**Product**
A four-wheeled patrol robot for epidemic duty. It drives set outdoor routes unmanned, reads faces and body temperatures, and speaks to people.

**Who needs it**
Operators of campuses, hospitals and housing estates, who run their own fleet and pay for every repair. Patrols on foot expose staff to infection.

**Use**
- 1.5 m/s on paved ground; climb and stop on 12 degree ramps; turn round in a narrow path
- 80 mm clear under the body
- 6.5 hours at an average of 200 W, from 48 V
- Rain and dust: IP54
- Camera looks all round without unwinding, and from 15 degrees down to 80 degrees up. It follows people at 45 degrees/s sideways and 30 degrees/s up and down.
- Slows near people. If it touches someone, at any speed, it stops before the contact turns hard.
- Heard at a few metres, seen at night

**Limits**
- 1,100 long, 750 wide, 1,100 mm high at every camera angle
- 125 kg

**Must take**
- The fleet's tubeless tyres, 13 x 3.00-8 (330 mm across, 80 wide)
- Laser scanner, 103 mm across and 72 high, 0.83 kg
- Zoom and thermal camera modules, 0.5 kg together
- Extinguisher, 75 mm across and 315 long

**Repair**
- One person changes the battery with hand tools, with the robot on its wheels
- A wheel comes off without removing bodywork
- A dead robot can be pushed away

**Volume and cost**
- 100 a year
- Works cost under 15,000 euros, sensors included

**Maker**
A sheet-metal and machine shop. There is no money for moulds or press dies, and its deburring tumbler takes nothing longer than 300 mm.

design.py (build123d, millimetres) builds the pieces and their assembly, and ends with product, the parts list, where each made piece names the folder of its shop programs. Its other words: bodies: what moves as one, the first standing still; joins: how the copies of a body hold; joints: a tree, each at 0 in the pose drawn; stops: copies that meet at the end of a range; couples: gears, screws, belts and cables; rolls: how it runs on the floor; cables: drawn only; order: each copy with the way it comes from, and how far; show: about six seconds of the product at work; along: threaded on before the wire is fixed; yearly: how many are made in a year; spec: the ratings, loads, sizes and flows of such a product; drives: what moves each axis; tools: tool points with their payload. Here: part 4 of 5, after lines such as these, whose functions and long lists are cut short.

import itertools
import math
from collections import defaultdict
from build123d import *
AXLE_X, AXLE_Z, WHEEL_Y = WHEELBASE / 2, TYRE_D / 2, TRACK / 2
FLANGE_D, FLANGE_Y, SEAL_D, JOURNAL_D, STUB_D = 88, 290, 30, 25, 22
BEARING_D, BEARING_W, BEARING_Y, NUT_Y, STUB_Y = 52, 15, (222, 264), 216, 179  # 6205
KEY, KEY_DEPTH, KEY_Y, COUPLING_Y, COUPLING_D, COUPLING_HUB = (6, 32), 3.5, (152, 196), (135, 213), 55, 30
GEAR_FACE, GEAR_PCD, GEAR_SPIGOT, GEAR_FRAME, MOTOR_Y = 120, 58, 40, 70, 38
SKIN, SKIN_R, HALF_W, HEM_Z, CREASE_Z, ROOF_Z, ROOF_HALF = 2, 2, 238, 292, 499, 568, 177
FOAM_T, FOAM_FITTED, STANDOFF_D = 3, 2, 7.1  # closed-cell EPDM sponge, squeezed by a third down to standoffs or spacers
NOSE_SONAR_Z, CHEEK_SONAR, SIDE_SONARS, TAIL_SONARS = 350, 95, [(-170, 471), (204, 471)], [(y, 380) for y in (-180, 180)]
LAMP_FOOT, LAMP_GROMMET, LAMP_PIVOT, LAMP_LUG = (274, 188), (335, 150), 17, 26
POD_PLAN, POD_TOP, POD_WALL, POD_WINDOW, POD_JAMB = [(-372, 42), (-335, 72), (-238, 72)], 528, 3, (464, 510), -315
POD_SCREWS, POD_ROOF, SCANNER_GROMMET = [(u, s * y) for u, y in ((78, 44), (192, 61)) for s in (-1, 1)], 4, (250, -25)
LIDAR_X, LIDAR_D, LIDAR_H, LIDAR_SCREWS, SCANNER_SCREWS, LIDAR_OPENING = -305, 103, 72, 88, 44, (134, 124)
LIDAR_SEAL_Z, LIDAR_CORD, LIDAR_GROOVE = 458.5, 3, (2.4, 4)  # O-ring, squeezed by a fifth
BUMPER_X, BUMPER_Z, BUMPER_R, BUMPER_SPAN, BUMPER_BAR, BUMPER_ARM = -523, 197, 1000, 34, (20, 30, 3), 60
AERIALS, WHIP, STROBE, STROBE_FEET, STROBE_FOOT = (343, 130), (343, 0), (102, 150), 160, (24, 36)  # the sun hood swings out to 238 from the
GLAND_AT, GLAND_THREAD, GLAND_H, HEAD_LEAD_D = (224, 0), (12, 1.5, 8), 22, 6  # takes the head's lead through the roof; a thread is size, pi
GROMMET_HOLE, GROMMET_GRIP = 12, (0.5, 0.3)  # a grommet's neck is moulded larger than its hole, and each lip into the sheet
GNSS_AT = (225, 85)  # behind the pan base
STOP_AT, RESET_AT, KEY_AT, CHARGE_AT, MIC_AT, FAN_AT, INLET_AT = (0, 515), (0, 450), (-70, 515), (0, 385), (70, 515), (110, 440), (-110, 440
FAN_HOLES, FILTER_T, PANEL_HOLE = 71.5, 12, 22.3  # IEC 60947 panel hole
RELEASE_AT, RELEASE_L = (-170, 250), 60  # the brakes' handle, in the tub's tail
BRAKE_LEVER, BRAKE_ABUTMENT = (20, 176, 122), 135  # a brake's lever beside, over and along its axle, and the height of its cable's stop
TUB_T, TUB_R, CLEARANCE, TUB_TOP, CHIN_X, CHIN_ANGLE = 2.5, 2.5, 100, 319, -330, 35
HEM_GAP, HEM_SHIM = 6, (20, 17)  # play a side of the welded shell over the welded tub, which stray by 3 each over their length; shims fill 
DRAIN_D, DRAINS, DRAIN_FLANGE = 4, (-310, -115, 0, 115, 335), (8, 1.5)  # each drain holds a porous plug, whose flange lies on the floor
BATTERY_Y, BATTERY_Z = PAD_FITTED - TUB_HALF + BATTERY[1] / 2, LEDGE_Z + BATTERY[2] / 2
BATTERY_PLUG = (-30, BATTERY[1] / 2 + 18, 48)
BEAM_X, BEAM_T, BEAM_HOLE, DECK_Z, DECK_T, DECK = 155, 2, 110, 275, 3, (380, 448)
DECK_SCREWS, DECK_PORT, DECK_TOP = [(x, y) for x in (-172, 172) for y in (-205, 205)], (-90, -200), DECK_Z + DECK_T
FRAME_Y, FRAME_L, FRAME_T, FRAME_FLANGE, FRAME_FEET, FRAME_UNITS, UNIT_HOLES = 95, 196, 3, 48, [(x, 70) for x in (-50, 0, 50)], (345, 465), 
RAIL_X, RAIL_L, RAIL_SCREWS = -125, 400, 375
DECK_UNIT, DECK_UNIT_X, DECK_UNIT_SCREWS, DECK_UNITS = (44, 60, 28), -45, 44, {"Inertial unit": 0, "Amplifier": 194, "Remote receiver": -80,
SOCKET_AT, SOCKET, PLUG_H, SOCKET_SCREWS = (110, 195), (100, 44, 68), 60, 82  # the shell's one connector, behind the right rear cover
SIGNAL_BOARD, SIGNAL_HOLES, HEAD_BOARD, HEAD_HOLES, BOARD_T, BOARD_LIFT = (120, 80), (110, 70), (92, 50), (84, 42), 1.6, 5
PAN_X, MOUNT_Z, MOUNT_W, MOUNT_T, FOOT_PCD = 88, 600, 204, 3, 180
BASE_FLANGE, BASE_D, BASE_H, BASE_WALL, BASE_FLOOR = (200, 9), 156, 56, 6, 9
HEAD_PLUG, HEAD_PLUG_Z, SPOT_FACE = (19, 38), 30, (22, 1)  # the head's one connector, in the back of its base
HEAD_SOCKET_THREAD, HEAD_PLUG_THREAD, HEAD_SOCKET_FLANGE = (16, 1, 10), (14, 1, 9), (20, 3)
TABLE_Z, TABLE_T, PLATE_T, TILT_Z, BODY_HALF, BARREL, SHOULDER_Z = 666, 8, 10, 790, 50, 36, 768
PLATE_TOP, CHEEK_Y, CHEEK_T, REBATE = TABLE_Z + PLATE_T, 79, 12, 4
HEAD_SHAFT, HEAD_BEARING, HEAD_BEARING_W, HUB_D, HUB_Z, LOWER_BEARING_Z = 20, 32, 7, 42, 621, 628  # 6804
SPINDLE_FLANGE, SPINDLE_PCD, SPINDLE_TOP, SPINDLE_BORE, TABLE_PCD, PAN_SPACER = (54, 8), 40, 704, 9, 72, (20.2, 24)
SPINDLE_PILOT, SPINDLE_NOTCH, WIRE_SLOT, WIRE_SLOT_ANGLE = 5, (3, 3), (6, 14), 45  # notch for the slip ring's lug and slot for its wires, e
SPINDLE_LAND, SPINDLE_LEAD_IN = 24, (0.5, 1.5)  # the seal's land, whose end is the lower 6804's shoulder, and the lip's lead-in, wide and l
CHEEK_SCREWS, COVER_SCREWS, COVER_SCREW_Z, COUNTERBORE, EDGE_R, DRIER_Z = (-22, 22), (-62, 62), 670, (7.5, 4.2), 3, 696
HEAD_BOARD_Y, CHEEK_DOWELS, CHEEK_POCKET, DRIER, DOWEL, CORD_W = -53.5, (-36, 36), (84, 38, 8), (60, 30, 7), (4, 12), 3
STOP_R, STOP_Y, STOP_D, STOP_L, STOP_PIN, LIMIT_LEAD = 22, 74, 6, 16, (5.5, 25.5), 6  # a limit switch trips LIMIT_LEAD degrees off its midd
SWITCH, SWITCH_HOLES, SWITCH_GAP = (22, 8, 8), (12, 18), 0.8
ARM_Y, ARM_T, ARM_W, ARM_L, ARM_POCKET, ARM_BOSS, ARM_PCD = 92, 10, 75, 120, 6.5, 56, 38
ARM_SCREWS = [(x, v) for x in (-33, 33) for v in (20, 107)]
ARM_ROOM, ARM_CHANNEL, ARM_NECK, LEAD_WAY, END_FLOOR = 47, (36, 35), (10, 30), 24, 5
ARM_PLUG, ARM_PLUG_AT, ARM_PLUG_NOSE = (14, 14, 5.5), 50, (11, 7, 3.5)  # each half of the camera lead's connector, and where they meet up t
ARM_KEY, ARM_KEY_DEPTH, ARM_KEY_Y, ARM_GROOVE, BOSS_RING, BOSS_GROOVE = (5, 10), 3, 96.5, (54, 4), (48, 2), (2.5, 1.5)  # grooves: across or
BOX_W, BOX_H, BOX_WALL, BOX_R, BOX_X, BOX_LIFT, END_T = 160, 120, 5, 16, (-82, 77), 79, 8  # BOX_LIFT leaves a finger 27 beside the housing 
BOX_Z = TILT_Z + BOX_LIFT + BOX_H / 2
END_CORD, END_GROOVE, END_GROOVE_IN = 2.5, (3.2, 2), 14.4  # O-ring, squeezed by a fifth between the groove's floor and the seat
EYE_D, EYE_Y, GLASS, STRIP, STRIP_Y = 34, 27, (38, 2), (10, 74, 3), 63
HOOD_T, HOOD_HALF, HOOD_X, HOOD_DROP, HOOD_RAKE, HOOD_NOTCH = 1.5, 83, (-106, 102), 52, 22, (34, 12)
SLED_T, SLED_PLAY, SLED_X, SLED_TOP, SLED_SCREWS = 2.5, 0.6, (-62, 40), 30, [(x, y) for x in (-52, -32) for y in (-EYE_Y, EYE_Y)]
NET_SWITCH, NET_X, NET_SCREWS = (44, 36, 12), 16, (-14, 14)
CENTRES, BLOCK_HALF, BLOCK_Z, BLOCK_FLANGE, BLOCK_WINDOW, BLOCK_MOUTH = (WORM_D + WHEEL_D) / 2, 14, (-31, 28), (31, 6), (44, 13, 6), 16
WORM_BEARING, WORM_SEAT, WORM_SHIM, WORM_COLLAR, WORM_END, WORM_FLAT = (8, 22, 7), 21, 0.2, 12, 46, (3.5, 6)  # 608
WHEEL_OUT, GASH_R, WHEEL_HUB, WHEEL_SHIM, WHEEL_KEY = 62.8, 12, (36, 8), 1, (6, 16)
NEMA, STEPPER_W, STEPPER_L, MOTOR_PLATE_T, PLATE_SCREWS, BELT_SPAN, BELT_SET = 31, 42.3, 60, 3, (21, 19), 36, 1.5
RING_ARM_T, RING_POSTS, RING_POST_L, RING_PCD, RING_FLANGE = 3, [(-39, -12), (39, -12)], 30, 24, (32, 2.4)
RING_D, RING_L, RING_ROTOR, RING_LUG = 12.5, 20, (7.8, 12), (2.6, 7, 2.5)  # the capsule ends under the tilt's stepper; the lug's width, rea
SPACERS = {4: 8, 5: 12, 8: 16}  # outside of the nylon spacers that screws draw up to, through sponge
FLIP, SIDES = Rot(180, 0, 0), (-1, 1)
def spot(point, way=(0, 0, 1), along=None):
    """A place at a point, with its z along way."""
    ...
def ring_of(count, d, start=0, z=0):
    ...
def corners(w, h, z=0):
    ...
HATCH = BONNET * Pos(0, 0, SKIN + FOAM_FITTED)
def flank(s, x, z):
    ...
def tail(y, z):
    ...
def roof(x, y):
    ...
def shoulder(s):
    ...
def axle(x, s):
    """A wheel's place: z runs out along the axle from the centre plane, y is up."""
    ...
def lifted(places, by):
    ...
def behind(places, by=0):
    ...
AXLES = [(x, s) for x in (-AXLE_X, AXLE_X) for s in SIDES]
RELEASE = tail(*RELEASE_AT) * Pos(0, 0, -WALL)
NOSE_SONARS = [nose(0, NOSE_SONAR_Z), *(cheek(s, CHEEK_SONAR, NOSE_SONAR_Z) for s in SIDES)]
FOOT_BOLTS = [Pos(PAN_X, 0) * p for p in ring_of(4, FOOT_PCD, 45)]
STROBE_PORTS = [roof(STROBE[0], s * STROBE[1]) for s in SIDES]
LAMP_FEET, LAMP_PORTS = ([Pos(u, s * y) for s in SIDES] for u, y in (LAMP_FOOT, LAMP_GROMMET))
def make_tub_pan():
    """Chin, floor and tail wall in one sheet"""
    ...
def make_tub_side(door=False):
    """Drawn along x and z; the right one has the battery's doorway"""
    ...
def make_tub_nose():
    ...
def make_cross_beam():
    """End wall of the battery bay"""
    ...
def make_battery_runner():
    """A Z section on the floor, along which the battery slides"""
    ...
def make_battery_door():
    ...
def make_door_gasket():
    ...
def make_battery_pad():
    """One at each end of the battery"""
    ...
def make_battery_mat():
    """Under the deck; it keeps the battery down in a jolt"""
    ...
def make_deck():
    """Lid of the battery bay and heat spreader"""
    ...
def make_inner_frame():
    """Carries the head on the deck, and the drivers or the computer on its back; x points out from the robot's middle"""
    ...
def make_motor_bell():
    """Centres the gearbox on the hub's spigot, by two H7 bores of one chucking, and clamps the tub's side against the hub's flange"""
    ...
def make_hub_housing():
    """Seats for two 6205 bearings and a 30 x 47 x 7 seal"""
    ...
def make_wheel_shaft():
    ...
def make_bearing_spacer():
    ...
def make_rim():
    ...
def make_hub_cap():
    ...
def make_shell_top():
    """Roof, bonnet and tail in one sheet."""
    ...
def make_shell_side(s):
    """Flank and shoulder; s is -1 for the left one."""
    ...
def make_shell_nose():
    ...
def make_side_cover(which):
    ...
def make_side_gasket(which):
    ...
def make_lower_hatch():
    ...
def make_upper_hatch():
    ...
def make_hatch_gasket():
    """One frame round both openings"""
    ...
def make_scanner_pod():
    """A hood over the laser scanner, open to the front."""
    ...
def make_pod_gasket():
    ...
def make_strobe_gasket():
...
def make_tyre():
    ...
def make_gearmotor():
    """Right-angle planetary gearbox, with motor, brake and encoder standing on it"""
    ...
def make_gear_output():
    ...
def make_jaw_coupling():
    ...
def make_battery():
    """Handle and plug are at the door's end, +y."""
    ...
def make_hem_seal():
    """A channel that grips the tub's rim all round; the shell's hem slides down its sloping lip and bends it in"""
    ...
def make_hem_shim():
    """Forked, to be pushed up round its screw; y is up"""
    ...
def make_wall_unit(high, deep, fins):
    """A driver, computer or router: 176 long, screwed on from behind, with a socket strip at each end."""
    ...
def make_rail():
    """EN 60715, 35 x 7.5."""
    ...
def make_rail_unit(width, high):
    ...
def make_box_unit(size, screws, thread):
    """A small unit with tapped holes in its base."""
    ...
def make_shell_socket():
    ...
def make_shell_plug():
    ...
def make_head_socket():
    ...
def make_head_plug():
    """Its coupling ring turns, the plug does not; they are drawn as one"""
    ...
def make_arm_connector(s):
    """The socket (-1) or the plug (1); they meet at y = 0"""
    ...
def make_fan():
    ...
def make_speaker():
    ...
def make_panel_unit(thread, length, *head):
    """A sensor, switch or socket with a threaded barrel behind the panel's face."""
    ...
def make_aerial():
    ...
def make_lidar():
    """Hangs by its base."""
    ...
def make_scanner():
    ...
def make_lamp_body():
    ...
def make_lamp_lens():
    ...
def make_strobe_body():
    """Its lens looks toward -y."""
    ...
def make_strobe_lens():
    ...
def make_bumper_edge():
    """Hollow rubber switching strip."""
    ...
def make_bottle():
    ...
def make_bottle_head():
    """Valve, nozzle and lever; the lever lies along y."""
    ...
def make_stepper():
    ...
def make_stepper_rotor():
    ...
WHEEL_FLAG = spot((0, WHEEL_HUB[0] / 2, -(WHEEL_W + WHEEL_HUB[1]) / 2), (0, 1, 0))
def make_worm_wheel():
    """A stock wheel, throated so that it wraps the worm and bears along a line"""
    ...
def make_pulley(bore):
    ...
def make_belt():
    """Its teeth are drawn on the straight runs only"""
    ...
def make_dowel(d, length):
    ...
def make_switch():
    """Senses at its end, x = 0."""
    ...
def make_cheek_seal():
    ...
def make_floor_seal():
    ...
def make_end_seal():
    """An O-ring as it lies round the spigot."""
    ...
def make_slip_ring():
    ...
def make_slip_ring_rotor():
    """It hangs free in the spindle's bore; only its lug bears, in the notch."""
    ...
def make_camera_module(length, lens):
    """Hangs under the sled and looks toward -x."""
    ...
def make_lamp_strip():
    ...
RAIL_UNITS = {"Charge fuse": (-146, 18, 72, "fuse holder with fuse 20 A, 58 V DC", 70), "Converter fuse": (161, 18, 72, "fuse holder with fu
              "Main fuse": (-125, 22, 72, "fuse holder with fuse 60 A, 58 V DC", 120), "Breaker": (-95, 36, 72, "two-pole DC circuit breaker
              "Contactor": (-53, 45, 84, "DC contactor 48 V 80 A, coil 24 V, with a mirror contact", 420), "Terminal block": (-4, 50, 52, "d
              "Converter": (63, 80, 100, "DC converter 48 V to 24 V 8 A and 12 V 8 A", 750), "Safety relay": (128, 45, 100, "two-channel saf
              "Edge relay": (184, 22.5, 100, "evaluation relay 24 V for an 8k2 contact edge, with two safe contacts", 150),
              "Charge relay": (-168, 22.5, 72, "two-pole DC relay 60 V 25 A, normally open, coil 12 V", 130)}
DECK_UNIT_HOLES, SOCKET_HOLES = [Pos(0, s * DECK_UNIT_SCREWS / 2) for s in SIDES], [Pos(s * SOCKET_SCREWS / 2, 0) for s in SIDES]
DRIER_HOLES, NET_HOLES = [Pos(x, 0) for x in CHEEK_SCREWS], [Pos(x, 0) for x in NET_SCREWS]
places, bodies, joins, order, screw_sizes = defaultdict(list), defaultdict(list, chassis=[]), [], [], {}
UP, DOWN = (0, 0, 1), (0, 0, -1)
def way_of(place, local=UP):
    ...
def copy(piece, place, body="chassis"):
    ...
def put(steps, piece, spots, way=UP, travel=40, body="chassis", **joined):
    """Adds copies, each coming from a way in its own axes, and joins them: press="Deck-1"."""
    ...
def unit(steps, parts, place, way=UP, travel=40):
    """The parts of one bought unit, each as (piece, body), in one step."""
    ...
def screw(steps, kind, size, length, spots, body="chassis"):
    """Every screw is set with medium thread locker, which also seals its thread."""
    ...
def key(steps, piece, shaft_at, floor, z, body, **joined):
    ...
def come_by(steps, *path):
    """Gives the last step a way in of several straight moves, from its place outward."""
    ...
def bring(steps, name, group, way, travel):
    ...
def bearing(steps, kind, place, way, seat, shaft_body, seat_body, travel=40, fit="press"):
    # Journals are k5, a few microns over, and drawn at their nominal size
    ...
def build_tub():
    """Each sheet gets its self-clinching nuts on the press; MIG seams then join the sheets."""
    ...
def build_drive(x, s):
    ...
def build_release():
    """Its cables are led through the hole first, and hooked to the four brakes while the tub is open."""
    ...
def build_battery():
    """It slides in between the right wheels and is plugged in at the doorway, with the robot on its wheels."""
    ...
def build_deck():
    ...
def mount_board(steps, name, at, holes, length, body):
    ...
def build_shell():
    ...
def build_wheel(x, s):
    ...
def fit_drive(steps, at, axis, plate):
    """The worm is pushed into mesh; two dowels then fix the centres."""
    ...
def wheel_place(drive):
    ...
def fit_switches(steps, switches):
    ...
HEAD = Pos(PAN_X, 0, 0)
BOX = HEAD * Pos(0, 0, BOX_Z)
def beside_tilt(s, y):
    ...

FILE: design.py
def build_camera():
    steps, sled = [], []
    put(steps, "Camera tube", BOX, body="tilt")
    channel = put(sled, "Camera sled", BOX * Rot(0, 0, 90), body="tilt")
    put(sled, "Clinch nut M4", behind([BOX * p for s in SIDES for p in arm_bolts(s, SLED_HALF)], SLED_T), travel=8, body="tilt", press=channel)
    for name, s in (("Zoom camera", -1), ("Thermal camera", 1)):
        put(sled, name, BOX * Pos(0, s * EYE_Y), DOWN, 80, "tilt")
    put(sled, "Camera switch", BOX * Pos(NET_X, EYE_Y, SLED_TOP) * FLIP, travel=80, body="tilt")
    screw(sled, "Cap screw", 3, 8, [BOX * Pos(x, y, SLED_TOP + SLED_T) for x, y in SLED_HOLES], "tilt")
    bring(steps, "sled", sled, (-1, 0, 0), 140)
    fit_arm(steps, -1)
    (face, rear), front, back = (BOX * end for end in TUBE_ENDS), [], []
    plate = put(front, "Camera front", face, body="tilt")
    for name, s in (("Glass window", 1), ("Germanium window", -1)):
        put(front, name, face * Pos(s * EYE_Y, 0, END_T - END_FLOOR), DOWN, body="tilt", glue=plate)
    put(front, "Infrared strip", [face * Pos(s * STRIP_Y, 0, END_T - STRIP[2]) for s in SIDES], body="tilt", glue=plate)
    put(back, "Camera back", rear, body="tilt")
    for name, group, end in (("camera front", front, face), ("camera back", back, rear)):
        group.append({"put": [copy("End seal", end * Pos(0, 0, -END_GROOVE_IN), "tilt")], "in_place": "opened"})
        bring(steps, name, group, way_of(end), 40)
    screw(steps, "Countersunk screw", 4, 12, [BOX * p for p in end_screws(-1)], "tilt")
    put(steps, "Sun hood", BOX, travel=70, body="tilt")
    screw(steps, "Button screw", 4, 12, [BOX * p for p in lifted(end_screws(1), HOOD_T)], "tilt")
    put(steps, "Hood spacer", [BOX * p for p in HOOD_SCREWS], (0, -1, 0), 25, "tilt")
    screw(steps, "Button screw", 4, 16, [BOX * p for p in lifted(HOOD_SCREWS, HOOD_HALF + HOOD_T - BOX_W / 2)], "tilt")
    return steps


def fit_arm(steps, s):
    at, arm = beside_tilt(s, ARM_Y), []
    plate = put(arm, "Arm", at, body="tilt")
    put(arm, "Arm gasket", at * Pos(0, 0, ARM_T - FOAM_FITTED), body="tilt", glue=plate)
    put(arm, "Boss seal", at * Pos(0, ARM_L, BOX_W / 2 - ARM_Y + BOSS_GROOVE[1] - BOSS_RING[1] / 2), DOWN, 10, "tilt")
    bring(steps, f"{'left' if s < 0 else 'right'} arm", arm, (0, s, 0), 40)
    screw(steps, "Cap screw", 4, 30, [BOX * p for p in arm_bolts(s, ARM_Y + ARM_T - ARM_POCKET)], "tilt")
    if s > 0:  # one half of the camera's lead hangs out of the shaft and the other out of the box; the arm goes on over both, and they are mated in its open channel
        meet = at * Pos(0, ARM_PLUG_AT, ARM_T - ARM_POCKET)
        put(steps, "Arm plug", meet, body="tilt", press=put(steps, "Arm socket", meet, body="tilt", glue=plate))
        come_by(steps, (0, 0, ARM_PLUG_NOSE[1] + 1), (0, 40, 0))


def build_head():
    # The machined faces between turntable, floor and cheeks, and the arms' seats on their shaft, are put together with anaerobic flange sealant
    steps, wheel, on_floor = [], [], HEAD * Pos(0, 0, PLATE_TOP)
    table = put(steps, "Turntable", HEAD, body="pan")
    inner = [bearing(steps, "Head", HEAD * Pos(0, 0, LOWER_BEARING_Z), DOWN, table, "chassis", "pan")]
    put(steps, "Pan seal", HEAD * Pos(0, 0, HUB_Z + 5.5) * FLIP, body="pan", press=table)
    spindle = put(steps, "Spindle", HEAD, DOWN, 100, press=inner)
    put(steps, "Pan spacer", HEAD * Pos(0, 0, LOWER_BEARING_Z + HEAD_BEARING_W), travel=80)
    joins.append([bearing(steps, "Head", HEAD * Pos(0, 0, PLATE_TOP - HEAD_BEARING_W), UP, table, "chassis", "pan"), spindle, "press"])
    floor = put(steps, "Head floor", HEAD * Pos(0, 0, TABLE_Z), travel=60, body="pan")
    screw(steps, "Cap screw", 5, 16, behind([HEAD * p for p in ring_of(4, TABLE_PCD, 45, TABLE_Z - TABLE_T)]), "pan")
    put(steps, "Dowel", lifted([HEAD * Pos(0, 0, TABLE_Z) * p for p in floor_ends(CHEEK_DOWELS)], -DOWEL[1] / 2), travel=16, body="pan", press=floor)
    put(steps, "Floor seal", [on_floor * p for p in ring_of(2, 2 * (BODY_HALF - FOAM_FITTED))], body="pan", glue=floor)
    mount_board(steps, "Head board", on_floor * Pos(0, HEAD_BOARD_Y), HEAD_HOLES, 12, "pan")
    fit_switches(steps, [on_floor * HOME_SWITCH])
    put(steps, "Wheel shim", on_floor)
    key(steps, "Wheel key", HEAD, HEAD_SHAFT / 2 - KEY_DEPTH, PLATE_TOP + WHEEL_KEY_AT, "chassis", press=spindle)
    put(wheel, "Worm wheel", wheel_place(PAN_DRIVE))
    screw(wheel, "Flag screw", 4, 6, wheel_place(PAN_DRIVE) * WHEEL_FLAG)
    bring(steps, "pan wheel", wheel, UP, 60)
    put(steps, "Spindle nut", HEAD * Pos(0, 0, RING_NUT_Z))
    over, posts = on_floor * Pos(0, 0, RING_POST_L), [on_floor * Pos(*at) for at in RING_POSTS]
    put(steps, "Ring post", posts, body="pan")
    put(steps, "Slip ring arm", over, body="pan")
    screw(steps, "Cap screw", 3, 40, lifted(posts, RING_POST_L + RING_ARM_T), "pan")
    unit(steps, [("Slip ring", "pan"), ("Slip ring rotor", "chassis")], over * Pos(0, 0, RING_ARM_T))  # its wires go down the bore first
    screw(steps, "Button screw", 3, 6, [over * p for p in ring_of(3, RING_PCD, 30, RING_ARM_T + RING_FLANGE[1])], "pan")
    fit_drive(steps, HEAD * PAN_DRIVE, "pan", floor)
    along_shaft, cheeks = HEAD * spot((0, 0, TILT_Z), (0, 1, 0), (1, 0, 0)), []
    for s, name in ((-1, "Drive cheek"), (1, "Idle cheek")):
        at, side, shaft = beside_tilt(s, CHEEK_Y), [], []
        cheeks.append(plate := put(side, name, at, body="pan"))
        joins.append([bearing(side, "Head", at, DOWN, plate, "tilt", "pan"), "Tilt shaft-1", "press"])
        put(side, "Cheek seal", at, DOWN, body="pan", glue=plate)
        put(side, "Drier", at * Pos(0, DRIER_Z - TILT_Z, CHEEK_POCKET[2]) * FLIP, body="pan")
        screw(side, "Button screw", 4, 10, [at * p for p in DRIER_SCREWS], "pan")
        if s < 0:
            trunnion = put(shaft, "Tilt shaft", along_shaft, body="tilt")
            for pin, seat in (("Stop pin", STOP_PIN_AT), ("Flag pin", FLAG_PIN_AT)):
                put(shaft, pin, along_shaft * seat * Pos(0, 0, STOP_PIN[0]), travel=20, body="tilt", press=trunnion)
            key(shaft, "Wheel key", along_shaft, HEAD_SHAFT / 2 - KEY_DEPTH, WHEEL_KEY_AT - CHEEK_Y, "tilt", press=trunnion)
            put(shaft, "Worm wheel", wheel_place(TILT_DRIVE), DOWN, 60, "tilt")
            put(shaft, "Wheel shim", at * FLIP, DOWN, body="tilt")
            bring(side, "tilt shaft", shaft, (0, 1, 0), 40)
            fit_drive(side, HEAD * TILT_DRIVE, "tilt", plate)
        else:
            put(side, "Stop dowel", lifted([at * p for p in STOP_DOWELS], -STOP_L / 2), travel=20, body="pan", press=plate)
            fit_switches(side, [at * p for p in LIMIT_SWITCHES])
        bring(steps, name.lower(), side, (0, s, 0), 200)
        screw(steps, "Cap screw", 4, 16, lifted([at * p for p in CHEEK_FEET], -COUNTERBORE[1]), "pan")
    # The seals go in last, from outside and over a thin sleeve that covers the keyways: until then, a tube anvil reaches each bearing's inner ring through the seal's bore
    for s, plate in zip(SIDES, cheeks):
        put(steps, "Tilt seal", beside_tilt(s, CHEEK_Y + HEAD_BEARING_W + 0.5), body="pan", press=plate)
        key(steps, "Arm key", along_shaft, HEAD_SHAFT / 2 - ARM_KEY_DEPTH, s * ARM_KEY_Y, "tilt")  # in an open way; the arm's set screw holds it
    put(steps, "Housing cover", beside_tilt(-1, 0), (0, 1, 0), 170, "pan")
    screw(steps, "Button screw", 3, 8, lifted([HEAD * Pos(0, 0, TABLE_Z) * p for p in floor_sides()], SKIN), "pan")
    bring(steps, "camera", build_camera(), (0, -1, 0), 200)
    fit_arm(steps, 1)
    for s in SIDES:
        at = beside_tilt(s, ARM_Y)
        screw(steps, "Set screw", 4, 6, at * ARM_SET * Pos(0, 0, ARM_KEY_TOP + 6 - ARM_W / 2), "tilt")
        put(steps, "Arm cover", at * Pos(0, 0, ARM_T), body="tilt")
        screw(steps, "Button screw", 3, 8, [at * Pos(x, v, ARM_T + SKIN) for x, v in ARM_SCREWS], "tilt")
    # The socket is screwed in empty. The rotor's wires are laid in the spindle's slot, sealed there with silicone, and clicked into the socket; their slack is tied in a loop in the base
    base, at = [], HEAD * Pos(0, 0, MOUNT_Z)
    put(base, "Pan base", at)
    put(base, "Head socket", at * HEAD_SOCKET_AT, travel=20)
    bring(steps, "base", base, DOWN, 70)
    screw(steps, "Cap screw", 5, 16, behind([HEAD * p for p in ring_of(4, SPINDLE_PCD, z=MOUNT_Z)]))
    put(order, "Mount post", lifted(FOOT_BOLTS, ROOF_Z + SKIN))  # posts and bolts are bedded in polyurethane sealant
    put(order, "Roof mount", HEAD * Pos(0, 0, MOUNT_Z), travel=60)
    bring(order, "head", steps, UP, 100)
    for s in SIDES:
        screw(order, "Cap screw", 8, 50, lifted([p for p in FOOT_BOLTS if (p.position.X - PAN_X) * s > 0], MOUNT_Z + BASE_FLANGE[1]))
        come_by(order, (0, 0, 60), (80 * s, 0, 0))
    put(order, "Head plug", at * HEAD_SOCKET_AT, travel=20)


build_tub()
for x, s in AXLES:
    build_drive(x, s)
build_deck()
build_release()
build_shell()
for x, s in AXLES:
    build_wheel(x, s)
build_head()
build_battery()

# Supply rails
#   48 V, 50 A: battery plus > main fuse 60 A > the breaker's right pole > contactor > two motor drivers; back by the terminal block and the breaker's left pole; 10 mm2 leads.
#   The precharge unit bridges the contactor with 22 ohms (2.6 A at most), and lets it close only when the drivers' capacitors are at 95%.
#   Charged at 15 A: socket 25 A > both poles of the charge relay > fuse 20 A > the battery side of the right pole, and back from the battery side of the left one.
#   Only the charger's 12 V pilot closes that relay, so the socket and the shell's connector are dead without it.
#   24 V, 8 A: right pole > fuse 10 A > converter, switched by the key > safety relay, edge relay, amplifier (1 A), signal board (3.9 A).
#   24 V through the safety relay's four contacts: precharge unit and contactor coil; the drivers' safe torque off; the four brakes (0.3 A each, passed on by the drivers);
#   the head's steppers (1 A, by the signal board's stop loop).
#   12 V, 8 A: converter > computer (4 A, with the remote receiver on its USB), router (0.7 A), both scanners (0.9 A), inertial unit (0.2 A).
#   12 V, 2 A: the head board's regulator > camera switch, cameras and infrared strips (1 A).
# Loads and inputs
#   Wheel motors, 10 A rated and 20 A peak: lower driver the left pair, upper driver the right; one lead for phases and brake, one for Hall sensors and encoder.
#   Stop chain, two channels: stop button, charge socket (open while a plug is in) and brake release (open while it is pulled), in series into the safety relay.
#   A stop takes torque and supply from all six drives, and the brakes close; the relay's signal contact tells the computer.
#   The relay closes again only when the reset button is pressed and let go, and only if the contactor's mirror contact, in series with that button, shows it open.
#   Bumper edge: the edge relay watches its 8.2 kilohms, and opens on a short or a break. Its two contacts open the drivers' forward-stop input:
#   no wheel can turn forward, from 0.2 m/s the robot stops within 7 of the edge's 18 mm, and it can still back off. Reverse is always limited to 0.2 m/s.
#   Three contacts in series hold the drivers' creep input; any one that opens gives 0.2 m/s for 8 s. The 16-line scanner's lowest beam finds what is 100 high 1.2 m before the bumper,
#   and slowing from 1.73 m/s takes 0.8 m; the upper scanner and the three nose sonars watch the nearest metre.
#   With no supply, the brake release in the tail lifts all four brakes by Bowden cables (100 N), and locks with a quarter turn; the robot can then be pushed.
#   Lamps (1.5 A), strobes (0.5 A) and fan (0.1 A): three switches of the signal board. Sonars: its RS-485 line. Speakers and microphone: the amplifier, on the computer's USB.
#   Aerials: two to the router, the whip to the remote receiver, the satellite aerial to the inertial unit, whose data go to the computer's USB.
#   Head, 24 V for logic and for motors, RS-485, and Ethernet from the router: head plug > slip ring > head board > two steppers (1.5 A), the pan's home switch and the tilt's two limit switches;
#   12 V and Ethernet go on by the arm plug to the camera switch, which serves both cameras and feeds the infrared strips.
#   Every lead of the shell ends in the shell plug, and goes on from the shell socket on the deck.
#   On each board, plugs that are alike have the same pin-out: the stop loop has a latched series of its own, and the tilt's limit switches five ways against the steppers' four.
SIGNAL_PLUGS = {"supply": (-40, -28), "left lamp": (-24, -28), "left strobe": (-10, -28), "fan": (4, -28), "computer": (20, -28), "left sonars": (38, -28),
                "stop loop": (-40, 29), "right lamp": (-24, 28), "right strobe": (-10, 28), "head": (12, 28), "right sonars": (38, 28)}
HEAD_PLUGS = {"slip ring": (-27, 19), "camera": (-32.5, 11), "pan motor": (-10, 18), "tilt motor": (-8, -18), "pan home": (-32, -3), "tilt limits": (-29, -18)}
cables, plug_ways = [], itertools.count()


def lead(d, *path, finish="black rubber", body="chassis", onto=None, bend=3.2):
    """A cable along corner points, rounded to bend diameters. onto: (corner, body) hands it over to another link on the straight before that corner."""
    path, through = [Vector(p) for p in path], []
    ways = [(b - a).normalized() for a, b in zip(path, path[1:])]
    for k, point in enumerate(path):
        before, after = ways[max(k - 1, 0)], ways[min(k, len(ways) - 1)]
        back = bend * d * math.tan(math.radians(before.get_angle(after)) / 2)
        link = onto[1] if onto and k >= onto[0] else body
        through += [[link, list(point - before * back), list(before)], [link, list(point + after * back), list(after)]][:2 if back > 1e-3 else 1]
    cables.append({"d": d, "finish": finish, "through": through})


def terminal(name, end, dy=0, z=None):
    """A screw terminal on a rail unit's front (-1) or rear (1) step, or a point at height z above it."""
    y, _, high, *_ = RAIL_UNITS[name]
    return (RAIL_X + 33 * end, y + dy, z or DECK_TOP + high - 20)


def rising(name, end, dy, z):
    return terminal(name, end, dy), terminal(name, end, dy, z)


def plug(name, z):
    """From height z down into a plug of the signal board."""
    x, y = SIGNAL_PLUGS[name]
    return (PAN_X + x, y, z), (PAN_X + x, y, DECK_TOP + BOARD_LIFT + BOARD_T)


def head_plug(name, z):
    x, y = HEAD_PLUGS[name]
    return (PAN_X + x, HEAD_BOARD_Y + y, z), (PAN_X + x, HEAD_BOARD_Y + y, PLATE_TOP + BOARD_LIFT + BOARD_T)


def socket(y, end, z, run):
    """From a socket at the front (-1) or rear (1) end of a unit on the inner frames, straight out."""
    return (PAN_X + 98 * end, y, z), (PAN_X + (98 + run) * end, y, z)


def inward(place, depth, run):
    """From the back of a fitting in the shell, straight in."""
    return [(place * Pos(0, 0, -z)).position for z in (depth, depth + run)]


def to_shell_plug(d, *path, **more):
    """A lead of the shell, down into the next way of its plug, from the front."""
    k = next(plug_ways)
    x, y = SOCKET_AT[0] + 11 * (k // 3 - 3.5), SOCKET_AT[1] + 12 * (k % 3 - 1)
    lead(d, *path, (x, y, 460 - 1.5 * k), (x, y, DECK_TOP + SOCKET[2] + PLUG_H), **more)


def shell_socket(end, way, level=None):
    """From a way in the front (-1) or rear (1) end of the shell socket, out along the deck and up to a level."""
    row, y = way // 4, SOCKET_AT[1] + 10 * (way % 4 - 1.5)
    x, z = (-75 + 15 * row if end < 0 else 232 - 10 * row), DECK_TOP + (16, 36, 47, 58)[row]
    return [(SOCKET_AT[0] + end * SOCKET[0] / 2, y, z), *([(x, y, z), (x, y, level)] if level else [])]


def deck_unit(name, dy, z, dx=0):
    """From the top of a small unit on the deck, up to height z."""
    return [(DECK_UNIT_X + dx, DECK_UNITS[name] + dy, h) for h in (DECK_TOP + DECK_UNIT[2], z)]

def wire_supply():
    # A lead has two cores or more, unless it is a red or black one of the 48 V rail; the units' plugs aren't drawn
    red, driver, (x, y, z) = "red rubber", -FRAME_Y - 20, Vector(BATTERY_PLUG) + (-20, BATTERY_Y, BATTERY_Z)
    # The battery's leads lie slack beside it, so that their plug comes out of the doorway
    battery = lambda s, top: [(x, y + 7 * s, z), (-125 - 7 * s, y + 7 * s, z), (-125 - 7 * s, 40, 135), (-125 - 7 * s, -90, 135), *((DECK_PORT[0], DECK_PORT[1] + 5 * s, h) for h in (215, top))]
    lead(6, *battery(1, 375), *rising("Main fuse", 1, 0, 375)[::-1], finish=red)
    lead(6, *battery(-1, 410), *rising("Breaker", -1, -12, 410)[::-1])
    lead(6, *rising("Main fuse", -1, 0, 372), *rising("Breaker", -1, 12, 372)[::-1], finish=red)
    lead(6, *rising("Breaker", 1, 5, 385), *rising("Contactor", 1, 5, 385)[::-1], finish=red)
    lead(6, *rising("Breaker", 1, -9, 400), *rising("Terminal block", 1, -18, 400)[::-1])
    lead(4, *rising("Breaker", 1, 13, 425), *rising("Converter fuse", 1, 0, 425)[::-1], finish=red)
    lead(4, *rising("Converter fuse", -1, 0, 415), *rising("Converter", -1, -30, 415)[::-1], finish=red)
    lead(4, *rising("Terminal block", -1, 18, 385), *rising("Converter", -1, -20, 385)[::-1])
    for z, dy in zip(FRAME_UNITS, (-10, 10)):
        lead(5, *rising("Contactor", -1, dy, 420 + dy), (-55, -70 + dy, 420 + dy), *socket(driver, -1, z + 5, 30)[::-1], finish=red)
        lead(5, *rising("Terminal block", 1, dy + 8, 395), (-55, -60 + dy, 395), *socket(driver, -1, z - 5, 30)[::-1])
    lead(3, *socket(driver, 1, FRAME_UNITS[0] + 34, 15), *socket(driver, 1, FRAME_UNITS[1] - 34, 15)[::-1])  # CAN, safe torque off, creep and forward-stop inputs, and the brakes' switched 24 V
    lead(3, *socket(driver, 1, FRAME_UNITS[0] + 28, 22), *socket(COMPUTER_Y, 1, FRAME_UNITS[0] + 28, 22)[::-1])
    lead(4, *rising("Converter", 1, 10, 392), (-50, 95, 392), *socket(COMPUTER_Y, -1, 350, 25)[::-1])
    lead(3, *rising("Converter", 1, 25, 440), *socket(ROUTER_Y, -1, 440, 25)[::-1])
    lead(4, *rising("Converter", 1, -15, 385), (-40, 0, 385), *plug("supply", 385))
    lead(3, *rising("Converter", 1, 33, 398), *deck_unit("Amplifier", 0, 398)[::-1])
    lead(3, *shell_socket(-1, 7, 410), *rising("Converter", 1, 17, 410)[::-1])  # 12 V for both scanners
    lead(4, *shell_socket(-1, 4, 470), *rising("Converter", -1, 10, 470)[::-1])  # key switch
    lead(3, *rising("Converter", 1, -30, 372), *deck_unit("Inertial unit", 0, 372, -14)[::-1])
    lead(4, *shell_socket(-1, 8, 456), (-60, -40, 456), *rising("Charge relay", 1, -7, 456)[::-1], finish=red)
    lead(4, *shell_socket(-1, 9, 448), (-66, -40, 448), *rising("Charge relay", 1, 7, 448)[::-1])
    lead(3, *shell_socket(-1, 15, 464), (-63, -40, 464), *rising("Charge relay", 1, 0, 464)[::-1])  # the charger's pilot
    lead(4, *rising("Charge relay", -1, -7, 372), *rising("Charge fuse", -1, 0, 372)[::-1], finish=red)
    lead(4, *rising("Charge fuse", 1, 0, 390), *rising("Breaker", -1, 4, 390)[::-1], finish=red)
    lead(4, *rising("Charge relay", -1, 7, 398), *rising("Breaker", -1, -4, 398)[::-1])
    for end, dy, z in ((1, -5, 394), (-1, -18, 402)):  # across the contactor
        lead(3, *rising("Contactor", end, dy, z), *deck_unit("Precharge unit", 17 + 6 * end, z, -16)[::-1], finish=red)


def wire_stop():
    driver, handle = -FRAME_Y - 20, inward(RELEASE, RELEASE_L - TUB_T, 40)
    lead(3, *rising("Converter", -1, 24, 385), *rising("Safety relay", -1, -18, 385)[::-1])
    lead(3, *rising("Converter", -1, 32, 397), *rising("Edge relay", -1, -6, 397)[::-1])
    lead(4, (BUMPER_X - BUMPER_BAR[0] / 2, 0, BUMPER_Z), (-360, 0, BUMPER_Z), (-360, 168, 390), *rising("Edge relay", -1, 6, 390)[::-1])
    lead(4, *rising("Edge relay", 1, -6, 497), (-50, -60, 497), *socket(driver, -1, FRAME_UNITS[1] + 26, 20)[::-1])  # both channels to the forward-stop input
    lead(4, *shell_socket(-1, 6, 390), *rising("Safety relay", 1, 18, 390)[::-1])  # both channels from the stop button and the charge socket
    lead(4, *handle, (225, -210, 305), (-186, -210, 305), (-186, 131, 410), *rising("Safety relay", -1, 9, 410)[::-1])  # and on through the brake release
    lead(3, *shell_socket(-1, 5, 378), *rising("Safety relay", 1, 10, 378)[::-1])  # reset button
    lead(3, *rising("Safety relay", 1, -18, 404), *rising("Contactor", 1, 18, 404)[::-1])  # mirror contact
    lead(3, *rising("Safety relay", 1, -11, 432), (-74, -100, 432), *deck_unit("Precharge unit", -8, 432, -16)[::-1])
    lead(3, *deck_unit("Precharge unit", 2, 412, -16), *rising("Contactor", 1, 12, 412)[::-1])  # coil
    lead(3, *rising("Safety relay", -1, -3, 478), (-45, -20, 478), *socket(driver, -1, FRAME_UNITS[1] + 11, 20)[::-1])  # safe torque off
    lead(3, *rising("Safety relay", -1, 18, 440), (-45, -20, 440), *socket(driver, -1, FRAME_UNITS[1] + 32, 20)[::-1])  # brakes
    lead(3, *rising("Safety relay", -1, -10, 432), (-30, 40, 432), *plug("stop loop", 400))
    lead(3, *rising("Safety relay", 1, -3, 388), *socket(COMPUTER_Y, -1, 388, 0)[:1])  # signal contact
    lead(3, *shell_socket(-1, 12, 503), *socket(driver, -1, FRAME_UNITS[1] + 38, 20)[::-1])  # creep input: the upper scanner's field output
    for way, dz in ((11, 38), (3, 30)):  # creep input: the 16-line scanner's field output, and the nose sonars' switched outputs
        lead(3, *shell_socket(1, way, FRAME_UNITS[1] + dz), *socket(driver, 1, FRAME_UNITS[1] + dz, 18)[::-1])


def wire_brakes():
    """A Bowden cable from the handle to each brake; its wire goes on from the sheath's stop up to the lever."""
    beside, over, out = BRAKE_LEVER
    ways = {(AXLE_X, -1): ((6, 0), [(200, -164, 250), (200, -80, 250)]), (AXLE_X, 1): ((0, -6), [(180, -170, 244), (180, out, 244)]),
            (-AXLE_X, -1): ((0, 6), [(262, -170, 256), (215, -214, 293), (-215, -214, 293), (-250, -190, 240)]),
            (-AXLE_X, 1): ((-6, 0), [(256, -176, 250), (215, -220, 286), (-215, -220, 286), (-215, -150, 240), (-215, out, 240)])}
    for (x, s), (outlet, way) in ways.items():
        foot, stop, head, lever = ((axle(x, s) * Pos(beside, up, out)).position for up in (way[-1][2] - AXLE_Z, BRAKE_ABUTMENT, BRAKE_ABUTMENT + 6, over - 4))
        lead(4, (RELEASE * Pos(*outlet, TUB_T - RELEASE_L)).position, *way, foot, stop, finish="grey plastic", bend=8)
        lead(1.5, head, lever, finish="steel")


def wire_motors():
    for x, s in AXLES:
        end, level = round(x / AXLE_X), FRAME_UNITS[s > 0]
        for d, dz, run, reach, y, z in ((7, -25, 36, 186, MOTOR_Y + 44, AXLE_Z + 165), (5, 17, 26, 155, MOTOR_Y + 41, AXLE_Z + 197)):
            start = socket(-FRAME_Y - 20, end, level + dz, run)
            lead(d, *start, (start[1][0], s * reach, level + dz), (x, s * reach, z), (x, s * y, z), finish="orange rubber" if d > 5 else "black rubber")


def wire_shell():
    port = HATCH * Pos(*SCANNER_GROMMET)
    over, under = inward(port, -30, 75)
    outlet = Vector(LIDAR_X, 0, over.Z) + Vector(over.X - LIDAR_X, over.Y).normalized() * 33
    to_shell_plug(4, (LIDAR_X, 0, POD_TOP - POD_ROOF - LIDAR_H), (LIDAR_X, 0, 425), (-200, 60, 450), (-60, 185, 460))  # each scanner's lead holds its supply, its Ethernet and its field output
    to_shell_plug(4, outlet, over, under, (-180, 80, 460), (-60, 204, 460))
    head = (HEAD * Pos(0, 0, MOUNT_Z) * HEAD_SOCKET_AT * Pos(0, 0, HEAD_PLUG[1])).position
    to_shell_plug(HEAD_LEAD_D, head, (*GLAND_AT, head.Z), (*GLAND_AT, 522), (GLAND_AT[0] + 10, 160, 510))
    for s in SIDES:
        port, pivot = HATCH * LAMP_PORTS[s > 0], (HATCH * LAMP_FEET[s > 0] * Pos(0, 0, SKIN + LAMP_PIVOT)).position
        back = pivot + Vector(20, -5 * s, 32)
        to_shell_plug(4, back, back + Vector(14, 0, 0), *inward(port, -27, 65), *[(-50, -90, 520), (-50, 150, 520)] * (s < 0), (0, 180 + 10 * s, 490))
    round_frames = lambda s, z: [(PAN_X + 130, s * 150, z), *[(PAN_X + 130, 150, z)] * (s < 0)]
    for s in SIDES:
        to_shell_plug(4, *inward(STROBE_PORTS[s > 0], -SKIN - 5, 41), *round_frames(s, 534))
        to_shell_plug(3, *inward(shoulder(s), 28, 14), *round_frames(s, 520))
        chain = [NOSE_SONARS[1 + (s > 0)], *(flank(s, *at) for at in SIDE_SONARS), tail(*TAIL_SONARS[s > 0])]
        for a, b in zip(NOSE_SONARS[:1] * (s < 0) + chain, chain[s > 0:]):
            lead(3, *inward(a * Pos(0, 4), 23, 18), *inward(b * Pos(0, -4), 23, 18)[::-1])
        to_shell_plug(3, *inward(chain[-1] * Pos(0, 4), 23, 18), *[(280, -120, 430), (280, 150, 430)] * (s < 0))
        to_shell_plug(3, *inward(roof(AERIALS[0], s * AERIALS[1]), 14, 22), *[(270, -120, 500)] * (s < 0), (280, 165, 500 + 4 * s))
    to_shell_plug(3, *inward(roof(*WHIP), 14, 14), (270, 160, 510))
    to_shell_plug(3, *inward(roof(*GNSS_AT), 14, 22), (250, 170, 490))
    for d, place, depth, run, z, finish in ((4, tail(*STOP_AT), 40, 40, 480, "black"), (4, tail(*KEY_AT), 40, 40, 472, "black"), (3, tail(*MIC_AT), 23, 40, 464, "black"),
                                            (3, tail(*RESET_AT), 40, 20, 456, "black"), (3, tail(*CHARGE_AT) * Pos(0, -6), 28, 20, 400, "black"),
                                            (3, tail(*FAN_AT) * Pos(0, -39), FILTER_T + 25, 15, 420, "black"),
                                            (4, tail(*CHARGE_AT) * Pos(4, 0), 28, 20, 440, "black"), (4, tail(*CHARGE_AT) * Pos(-4, 0), 28, 20, 448, "red")):
        to_shell_plug(d, *inward(place, depth, run), (290, 175, z), finish=f"{finish} rubber")
    lead(3, *inward(tail(*STOP_AT) * Pos(-6, 0), 40, 35), *inward(tail(*CHARGE_AT) * Pos(-3, 6), 28, 47)[::-1])  # the stop chain, through the socket's break contacts


def wire_deck():
    for way in range(3):  # two speakers and the microphone
        start, = shell_socket(-1, way)
        lead(3, start, (DECK_UNIT_X + DECK_UNIT[0] / 2, *start[1:]))
    for way, z in ((13, 470), (14, 480)):  # the scanners' Ethernet
        lead(4, *shell_socket(-1, way, z), *socket(ROUTER_Y, -1, z, 20)[::-1])
    for way, name, z in ((10, "Inertial unit", 362), (11, "Remote receiver", 368)):  # their aerials
        lead(3, *shell_socket(-1, way, z), *deck_unit(name, -15, z)[::-1])
    for name, dy, z in (("Inertial unit", 15, 322), ("Remote receiver", 15, 330), ("Amplifier", -22, 338)):
        lead(3, *deck_unit(name, dy, z), *socket(COMPUTER_Y, -1, z, 35)[::-1])
    for way, z in ((14, 486), (15, 494)):
        lead(3, *shell_socket(1, way, z), *socket(ROUTER_Y, 1, z, 16)[::-1])
    for way, name in enumerate(("left lamp", "right lamp", "left strobe", "right strobe", "fan", "left sonars", "right sonars"), 4):
        path = shell_socket(1, way, z := 460 - 5 * way)
        lead(3, *path, (path[-1][0], SIGNAL_PLUGS[name][1], z), *plug(name, z))
    lead(3, *socket(COMPUTER_Y, 1, 320, 15), (PAN_X + 113, -10, 330), *plug("computer", 330))
    lead(4, *socket(COMPUTER_Y, -1, 380, 18), *socket(ROUTER_Y, -1, 452, 18)[::-1])


def wire_head():
    flange, head = PLATE_TOP + RING_POST_L + RING_ARM_T, lambda *points: [(PAN_X + x, y, z) for x, y, z in points]
    path = shell_socket(1, 12, 400)
    lead(3.5, *path, (path[-1][0], SIGNAL_PLUGS["head"][1], 400), *plug("head", 400))
    lead(3.5, *shell_socket(1, 13, 478), *socket(ROUTER_Y, 1, 478, 16)[::-1])
    # The rotor's twelve wires: down the spindle, out by its slot, and in a loop round the base to the socket
    polar = lambda r, angle, z: (PAN_X + r * math.cos(math.radians(angle)), r * math.sin(math.radians(angle)), z)
    low, level = SPINDLE_Z + 2.5, MOUNT_Z + HEAD_PLUG_Z
    lead(4, polar(-1, WIRE_SLOT_ANGLE, flange - RING_ROTOR[1]), polar(-1, WIRE_SLOT_ANGLE, low), polar(42, WIRE_SLOT_ANGLE, low), polar(58, 80, low + 8), polar(54, 135, low + 12), polar(54, 180, level),
         polar(54, 225, level), polar(54, 270, level), polar(50, 315, level), polar(40, 0, level), polar(BASE_D / 2 - SPOT_FACE[1] - HEAD_SOCKET_THREAD[2], 0, level))
    lead(3.5, *head((0, 0, flange + RING_L), (0, 0, 754), (-39, 0, 754), (-39, -30, 724)), *head_plug("slip ring", 702), body="pan")
    back, pan_motor = BLOCK_Z[1] - STEPPER_L, PLATE_TOP + BLOCK_HALF + BELT_SPAN
    lead(3, *head((back, CENTRES, pan_motor), (-43, CENTRES, pan_motor), (-43, -16, 720)), *head_plug("pan motor", 714), body="pan")
    lead(3, *head((-8, -42, TILT_Z - CENTRES - STEPPER_W / 2), (-8, -42, 710)), *head_plug("tilt motor", 710), body="pan")
    switch_lead = lambda switch, s: [(switch * Pos(SWITCH[0] - 2, s * y, SWITCH[2] / 2)).position for y in (SWITCH[1] / 2, 14)]
    lead(2, *switch_lead(HEAD * Pos(0, 0, PLATE_TOP) * HOME_SWITCH, -1), *head((-46, 14, 716), (-46, -40, 712)), *head_plug("pan home", 704), body="pan")
    for s, switch in zip(SIDES, LIMIT_SWITCHES):
        lead(2, *switch_lead(beside_tilt(1, CHEEK_Y) * switch, s), *head(*[(0, 70, 742)] * (s < 0), (-46, 64, 738 + 2 * s), (-46, -62, 738 + 2 * s)), *head_plug("tilt limits", 706), body="pan")
    channel, port, under = ARM_Y + ARM_T - ARM_POCKET + ARM_PLUG[2] / 2, TILT_PORT - 5, BOX_Z + SLED_TOP - NET_SWITCH[2]
    lead(3, *head_plug("camera", 700)[::-1], *head((-42, -44, 722), (-42, -44, 762), (-34, port + 15, 762), (0, port, 758), (0, port, TILT_Z), (0, channel, TILT_Z),
         (0, channel, TILT_Z + ARM_PLUG_AT - ARM_PLUG[1])), body="pan", onto=(6, "tilt"))
    lead(3, *head((0, channel, TILT_Z + ARM_PLUG_AT + ARM_PLUG[1]), (0, channel, TILT_Z + ARM_L), (0, 38, TILT_Z + ARM_L), (0, 38, under)), body="tilt")
    lead(3, *head((8, EYE_Y, under), (8, EYE_Y, BOX_Z), (SLED_X[0] + 46, EYE_Y, BOX_Z)), body="tilt")
    lead(3, *head((16, 15, under), (16, 15, BOX_Z), (16, 24 - EYE_Y, BOX_Z)), body="tilt")
    for s in SIDES:
        lead(3, *head((BOX_X[0] - END_T + STRIP[2], s * STRIP_Y, BOX_Z), (33, s * STRIP_Y, BOX_Z), (33, EYE_Y + 8 * s, BOX_Z), (33, EYE_Y + 8 * s, under)), body="tilt")


COMPUTER_Y, ROUTER_Y = FRAME_Y + 27.5, FRAME_Y + 15
wire_supply()
wire_stop()
wire_brakes()
wire_motors()
wire_shell()
wire_deck()
wire_head()


def copies(piece, shape=None):
    shape = shape or make_screw(*screw_sizes[piece])
    return [place * shape for place in places[piece]]


if __name__ == "__main__":
    assembly = Compound(children=[
        *copies("Tub pan", make_tub_pan()),  # Tub pan
        *copies("Clinch nut M6", make_clinch_nut(6)),  # Clinch nut M6
        *copies("Clinch nut M5", make_clinch_nut(5)),  # Clinch nut M5
        *copies("Tub side", make_tub_side()),  # Tub side
        *copies("Tub door side", make_tub_side(True)),  # Tub door side
        *copies("Tub nose", make_tub_nose()),  # Tub nose
        *copies("Cross beam", make_cross_beam()),  # Cross beam
        *copies("Battery runner", make_battery_runner()),  # Battery runner
        *copies("Battery pad", make_battery_pad()),  # Battery pad
        *copies("Drain plug", make_turned((0, -TUB_T), (DRAIN_D / 2 - 0.05, -TUB_T), (DRAIN_D / 2 - 0.05, 0), (DRAIN_FLANGE[0] / 2, 0), (DRAIN_FLANGE[0] / 2, DRAIN_FLANGE[1]), (0, DRAIN_FLANGE[1]))),  # Drain plug
        *copies("Hem seal", make_hem_seal()),  # Hem seal
        *copies("Spacer M4", make_ring(4.3, SPACERS[4], FOAM_FITTED)),  # Spacer M4
        *copies("Spacer M5", make_ring(5.3, SPACERS[5], FOAM_FITTED)),  # Spacer M5
        *copies("Spacer M8", make_ring(8.3, SPACERS[8], FOAM_FITTED)),  # Spacer M8
        *copies("Hem shim", make_hem_shim()),  # Hem shim
        *copies("Fender spacer", make_ring(5.3, SPACERS[5], HEM_GAP + SKIN)),  # Fender spacer
        *copies("Hood spacer", make_ring(4.3, SPACERS[4], HOOD_HALF - BOX_W / 2)),  # Hood spacer
        *copies("Grommet", make_grommet(GROMMET_HOLE, SKIN, 4)),  # Grommet
        *copies("Tub grommet", make_grommet(GROMMET_HOLE, TUB_T, 4)),  # Tub grommet
        *copies("Brake release", make_panel_unit(22, RELEASE_L, (15, 0), (15, 6), (6, 6), (6, 20), (20, 23), (20, 30), (16, 33))),  # Brake release
        *copies("Bumper bar", make_bumper_bar()),  # Bumper bar
        *copies("Bumper bracket", make_bumper_bracket()),  # Bumper bracket
        *copies("Lead bush", make_turned((2.1, -19.8), (2.95, -19.8), (2.95, 0.05), (4.5, 0.05), (4.5, 1.5), (2.1, 1.5))),  # Lead bush
        *copies("Bumper edge", make_bumper_edge()),  # Bumper edge
        *copies("Gearmotor", make_gearmotor()),  # Gearmotor
        *copies("Gearmotor output", make_gear_output()),  # Gearmotor output
        *copies("Motor bell", make_motor_bell()),  # Motor bell
        *copies("Jaw coupling", make_jaw_coupling()),  # Jaw coupling
        *copies("Hub housing", make_hub_housing()),  # Hub housing
        *copies("Hub bearing inner", make_ring(JOURNAL_D, 33.6, BEARING_W)),  # Hub bearing inner
        *copies("Hub bearing outer", make_ring(34.2, BEARING_D, BEARING_W)),  # Hub bearing outer
        *copies("Hub seal", make_seal(SEAL_D, 47, 7)),  # Hub seal
        *copies("Wheel shaft", make_wheel_shaft()),  # Wheel shaft
        *copies("Bearing spacer", make_bearing_spacer()),  # Bearing spacer
        *copies("Hub circlip", make_circlip()),  # Hub circlip
        *copies("Hub locknut", make_locknut(JOURNAL_D, 38, 7, 32)),  # Hub locknut
        *copies("Shaft key", make_key(*KEY)),  # Shaft key
        *copies("Deck", make_deck()),  # Deck
        *copies("Deck grommet", make_grommet(32, DECK_T, 26)),  # Deck grommet
        *copies("Mounting rail", make_rail()),  # Mounting rail
        *copies("Charge fuse", make_rail_unit(*RAIL_UNITS["Charge fuse"][1:3])),  # Charge fuse
        *copies("Converter fuse", make_rail_unit(*RAIL_UNITS["Converter fuse"][1:3])),  # Converter fuse
        *copies("Main fuse", make_rail_unit(*RAIL_UNITS["Main fuse"][1:3])),  # Main fuse
        *copies("Breaker", make_rail_unit(*RAIL_UNITS["Breaker"][1:3])),  # Breaker
        *copies("Contactor", make_rail_unit(*RAIL_UNITS["Contactor"][1:3])),  # Contactor
        *copies("Terminal block", make_rail_unit(*RAIL_UNITS["Terminal block"][1:3])),  # Terminal block
        *copies("Converter", make_rail_unit(*RAIL_UNITS["Converter"][1:3])),  # Converter
        *copies("Safety relay", make_rail_unit(*RAIL_UNITS["Safety relay"][1:3])),  # Safety relay
        *copies("Edge relay", make_rail_unit(*RAIL_UNITS["Edge relay"][1:3])),  # Edge relay
        *copies("Charge relay", make_rail_unit(*RAIL_UNITS["Charge relay"][1:3])),  # Charge relay
        *copies("Precharge unit", make_box_unit(DECK_UNIT, DECK_UNIT_HOLES, 4)),  # Precharge unit
        *copies("Inertial unit", make_box_unit(DECK_UNIT, DECK_UNIT_HOLES, 4)),  # Inertial unit
        *copies("Amplifier", make_box_unit(DECK_UNIT, DECK_UNIT_HOLES, 4)),  # Amplifier
        *copies("Remote receiver", make_box_unit(DECK_UNIT, DECK_UNIT_HOLES, 4)),  # Remote receiver
        *copies("Shell socket", make_shell_socket()),  # Shell socket
        *copies("Shell plug", make_shell_plug()),  # Shell plug
        *copies("Head socket", make_head_socket()),  # Head socket
        *copies("Head plug", make_head_plug()),  # Head plug
        *copies("Gland", make_gland()),  # Gland
        *copies("Gland nut", make_nut(GLAND_THREAD[0], 17, 5)),  # Gland nut
        *copies("Arm socket", make_arm_connector(-1)),  # Arm socket
        *copies("Arm plug", make_arm_connector(1)),  # Arm plug
        *copies("Board spacer", make_ring(3.2, 6, BOARD_LIFT)),  # Board spacer
        *copies("Signal board", make_board(SIGNAL_BOARD, SIGNAL_HOLES)),  # Signal board
        *copies("Inner frame", make_inner_frame()),  # Inner frame
        *copies("Clinch nut M8", make_clinch_nut(8)),  # Clinch nut M8
        *copies("Motor driver", make_wall_unit(100, 40, 10)),  # Motor driver
        *copies("Computer", make_wall_unit(110, 55, 14)),  # Computer
        *copies("Router", make_wall_unit(90, 30, 0)),  # Router
        *copies("Shell top", make_shell_top()),  # Shell top
        *copies("Left shell side", make_shell_side(-1)),  # Left shell side
        *copies("Right shell side", make_shell_side(1)),  # Right shell side
        *copies("Shell nose", make_shell_nose()),  # Shell nose
        *copies("Clinch nut M4", make_clinch_nut(4)),  # Clinch nut M4
        *copies("Standoff", make_ring(4, STANDOFF_D, SKIN + FOAM_FITTED)),  # Standoff
        *copies("Hatch stud", make_turned((0, 0), (2, 0), (2, 11.5), (1.55, 12), (0, 12))),  # Hatch stud
        *copies("Hatch nut", make_nut(4, 7, 3.2, 1.8)),  # Hatch nut
        *copies("Satellite aerial", make_panel_unit(16, 14, (24, 0), (24, 6), (21, 11), (12, 14))),  # Satellite aerial
        *copies("Speaker", make_speaker()),  # Speaker
        *copies("Aerial", make_aerial()),  # Aerial
        *copies("Panel nut M16", make_nut(16, 20, 4)),  # Panel nut M16
        *copies("Whip aerial", make_panel_unit(16, 14, (11, 0), (11, 8), (4, 16), (3, 55), (1.2, 60), (1.2, 86), (3.5, 89), (3.5, 125), (1.2, 128), (1.2, 230))),  # Whip aerial
        *copies("Air filter", make_box_unit((84, 84, FILTER_T), corners(FAN_HOLES, FAN_HOLES), 4)),  # Air filter
        *copies("Fan", make_fan()),  # Fan
        *copies("Sonar", make_panel_unit(18, 25, (13, 0), (12, 2.5))),  # Sonar
        *copies("Panel nut M18", make_nut(18, 24, 4)),  # Panel nut M18
        *copies("Microphone", make_panel_unit(18, 25, (11, 0), (10, 4))),  # Microphone
        *copies("Stop button", make_panel_unit(22, 42, (15, 0), (15, 10), (11, 10), (11, 18), (20, 18), (20, 25), (14, 31))),  # Stop button
        *copies("Reset button", make_panel_unit(22, 42, (14.5, 0), (14, 9), (11, 9), (11, 11))),  # Reset button
        *copies("Panel nut M22", make_nut(22, 27, 4)),  # Panel nut M22
        *copies("Key switch", make_panel_unit(22, 42, (14.5, 0), (14, 9), (9, 9), (9, 13))),  # Key switch
        *copies("Charge socket", make_panel_unit(22, 30, (15, 0), (15, 14), (13, 16))),  # Charge socket
        *copies("Strobe gasket", make_strobe_gasket()),  # Strobe gasket
        *copies("Strobe", make_strobe_body()),  # Strobe
        *copies("Strobe lens", make_strobe_lens()),  # Strobe lens
        *copies("Scanner pod", make_scanner_pod()),  # Scanner pod
        *copies("Scanner seal", make_o_ring(LIDAR_D - 1.2, LIDAR_CORD)),  # Scanner seal
        *copies("Upper scanner", make_scanner()),  # Upper scanner
        *copies("Laser scanner", make_lidar()),  # Laser scanner
        *copies("Lower hatch", make_lower_hatch()),  # Lower hatch
        *copies("Pod gasket", make_pod_gasket()),  # Pod gasket
        *copies("Pod screw", make_turned((0, -13), (0.35, -13), (1.75, -10.2), (1.75, 0), (3.3, 0), (3.3, 1.7), (2.25, 2.9), (0, 2.9))),  # Pod screw
        *copies("Hatch gasket", make_hatch_gasket()),  # Hatch gasket
        *copies("Upper hatch", make_upper_hatch()),  # Upper hatch
        *copies("Lamp bracket", make_lamp_bracket()),  # Lamp bracket
        *copies("Lamp", make_lamp_body()),  # Lamp
        *copies("Lamp lens", make_lamp_lens()),  # Lamp lens
        *copies("Front side gasket", make_side_gasket("Front")),  # Front side gasket
        *copies("Front side cover", make_side_cover("Front")),  # Front side cover
        *copies("Rear side gasket", make_side_gasket("Rear")),  # Rear side gasket
        *copies("Rear side cover", make_side_cover("Rear")),  # Rear side cover
        *copies("Bottle holder", make_bottle_holder()),  # Bottle holder
        *copies("Bottle clip", make_bottle_clip()),  # Bottle clip
        *copies("Bottle", make_bottle()),  # Bottle
        *copies("Bottle head", make_bottle_head()),  # Bottle head
        *copies("Fender A", make_fender(1)),  # Fender A
        *copies("Fender lip", make_fender_lip()),  # Fender lip
        *copies("Rim", make_rim()),  # Rim
        *copies("Tyre valve", make_tyre_valve()),  # Tyre valve
        *copies("Valve seal", make_valve_seal()),  # Valve seal
        *copies("Valve nut", make_valve_nut()),  # Valve nut
        *copies("Tyre", make_tyre()),  # Tyre
        *copies("Hub cap", make_hub_cap()),  # Hub cap
        *copies("Fender B", make_fender(-1)),  # Fender B
        *copies("Turntable", make_turntable()),  # Turntable
        *copies("Head bearing inner", make_ring(HEAD_SHAFT, 23.8, HEAD_BEARING_W)),  # Head bearing inner
        *copies("Head bearing outer", make_ring(24.3, HEAD_BEARING, HEAD_BEARING_W)),  # Head bearing outer
        *copies("Pan seal", make_seal(SPINDLE_LAND, HEAD_BEARING, 5)),  # Pan seal
        *copies("Spindle", make_spindle()),  # Spindle
        *copies("Head floor", make_head_floor()),  # Head floor
        *copies("Pan spacer", make_pan_spacer()),  # Pan spacer
        *copies("Dowel", make_dowel(*DOWEL)),  # Dowel
        *copies("Floor seal", make_floor_seal()),  # Floor seal
        *copies("Wheel shim", make_ring(HEAD_SHAFT + 0.1, 24, WHEEL_SHIM)),  # Wheel shim
        *copies("Wheel key", make_key(*WHEEL_KEY)),  # Wheel key
        *copies("Worm wheel", make_worm_wheel()),  # Worm wheel
        *copies("Spindle nut", make_locknut(HEAD_SHAFT, 32, 6, 26)),  # Spindle nut
        *copies("Worm block", make_worm_block()),  # Worm block
        *copies("Worm shim", make_ring(BLOCK_MOUTH, WORM_BEARING[1], WORM_SHIM)),  # Worm shim
        *copies("Worm bearing inner", make_ring(WORM_BEARING[0], 12.5, WORM_BEARING[2])),  # Worm bearing inner
        *copies("Worm bearing outer", make_ring(12.9, *WORM_BEARING[1:])),  # Worm bearing outer
        *copies("Worm", make_worm()),  # Worm
        *copies("Motor plate", make_motor_plate()),  # Motor plate
        *copies("Worm pulley", make_pulley(WORM_BEARING[0])),  # Worm pulley
        *copies("Motor pulley", make_pulley(5)),  # Motor pulley
        *copies("Belt", make_belt()),  # Belt
        *copies("Home switch", make_switch()),  # Home switch
        *copies("Ring post", make_ring(3.2, 8, RING_POST_L)),  # Ring post
        *copies("Stepper", make_stepper()),  # Stepper

        *copies("Stepper rotor", make_stepper_rotor()),  # Stepper rotor
        *copies("Slip ring arm", make_slip_ring_arm()),  # Slip ring arm
        *copies("Slip ring", make_slip_ring()),  # Slip ring
        *copies("Slip ring rotor", make_slip_ring_rotor()),  # Slip ring rotor
        *copies("Head board", make_board(HEAD_BOARD, HEAD_HOLES)),  # Head board
        *copies("Drive cheek", make_cheek(True)),  # Drive cheek
        *copies("Tilt seal", make_seal(HEAD_SHAFT, 28, 4)),  # Tilt seal
        *copies("Cheek seal", make_cheek_seal()),  # Cheek seal
        *copies("Drier", make_box_unit(DRIER, DRIER_HOLES, 4)),  # Drier
        *copies("Tilt shaft", make_tilt_shaft()),  # Tilt shaft
        *copies("Stop pin", make_dowel(STOP_D, STOP_PIN[1] - STOP_PIN[0])),  # Stop pin
        *copies("Flag pin", make_dowel(STOP_D, STOP_PIN[1] - STOP_PIN[0])),  # Flag pin
        *copies("Stop dowel", make_dowel(STOP_D, STOP_L)),  # Stop dowel
        *copies("Arm key", make_key(*ARM_KEY)),  # Arm key
        *copies("Idle cheek", make_cheek(False)),  # Idle cheek
        *copies("Housing cover", make_housing_cover()),  # Housing cover
        *copies("Camera tube", make_camera_tube()),  # Camera tube
        *copies("Camera sled", make_camera_sled()),  # Camera sled
        *copies("Zoom camera", make_camera_module(88, 36)),  # Zoom camera
        *copies("Thermal camera", make_camera_module(46, 32)),  # Thermal camera
        *copies("Camera switch", make_box_unit(NET_SWITCH, NET_HOLES, 3)),  # Camera switch
        *copies("Arm", make_arm()),  # Arm
        *copies("Arm gasket", make_arm_gasket()),  # Arm gasket
        *copies("Boss seal", make_o_ring(*BOSS_RING)),  # Boss seal
        *copies("End seal", make_end_seal()),  # End seal
        *copies("Camera front", make_camera_end(True)),  # Camera front
        *copies("Glass window", make_window()),  # Glass window
        *copies("Germanium window", make_window()),  # Germanium window
        *copies("Infrared strip", make_lamp_strip()),  # Infrared strip
        *copies("Camera back", make_camera_end(False)),  # Camera back
        *copies("Sun hood", make_sun_hood()),  # Sun hood
        *copies("Arm cover", make_arm_cover()),  # Arm cover
        *copies("Pan base", make_pan_base()),  # Pan base
        *copies("Mount post", make_mount_post()),  # Mount post
        *copies("Roof mount", make_roof_mount()),  # Roof mount
        *copies("Battery door", make_battery_door()),  # Battery door
        *copies("Door gasket", make_door_gasket()),  # Door gasket
        *copies("Battery mat", make_battery_mat()),  # Battery mat
        *copies("Battery", make_battery()),  # Battery
        *copies("Button screw M3x12"),  # Button screw M3x12
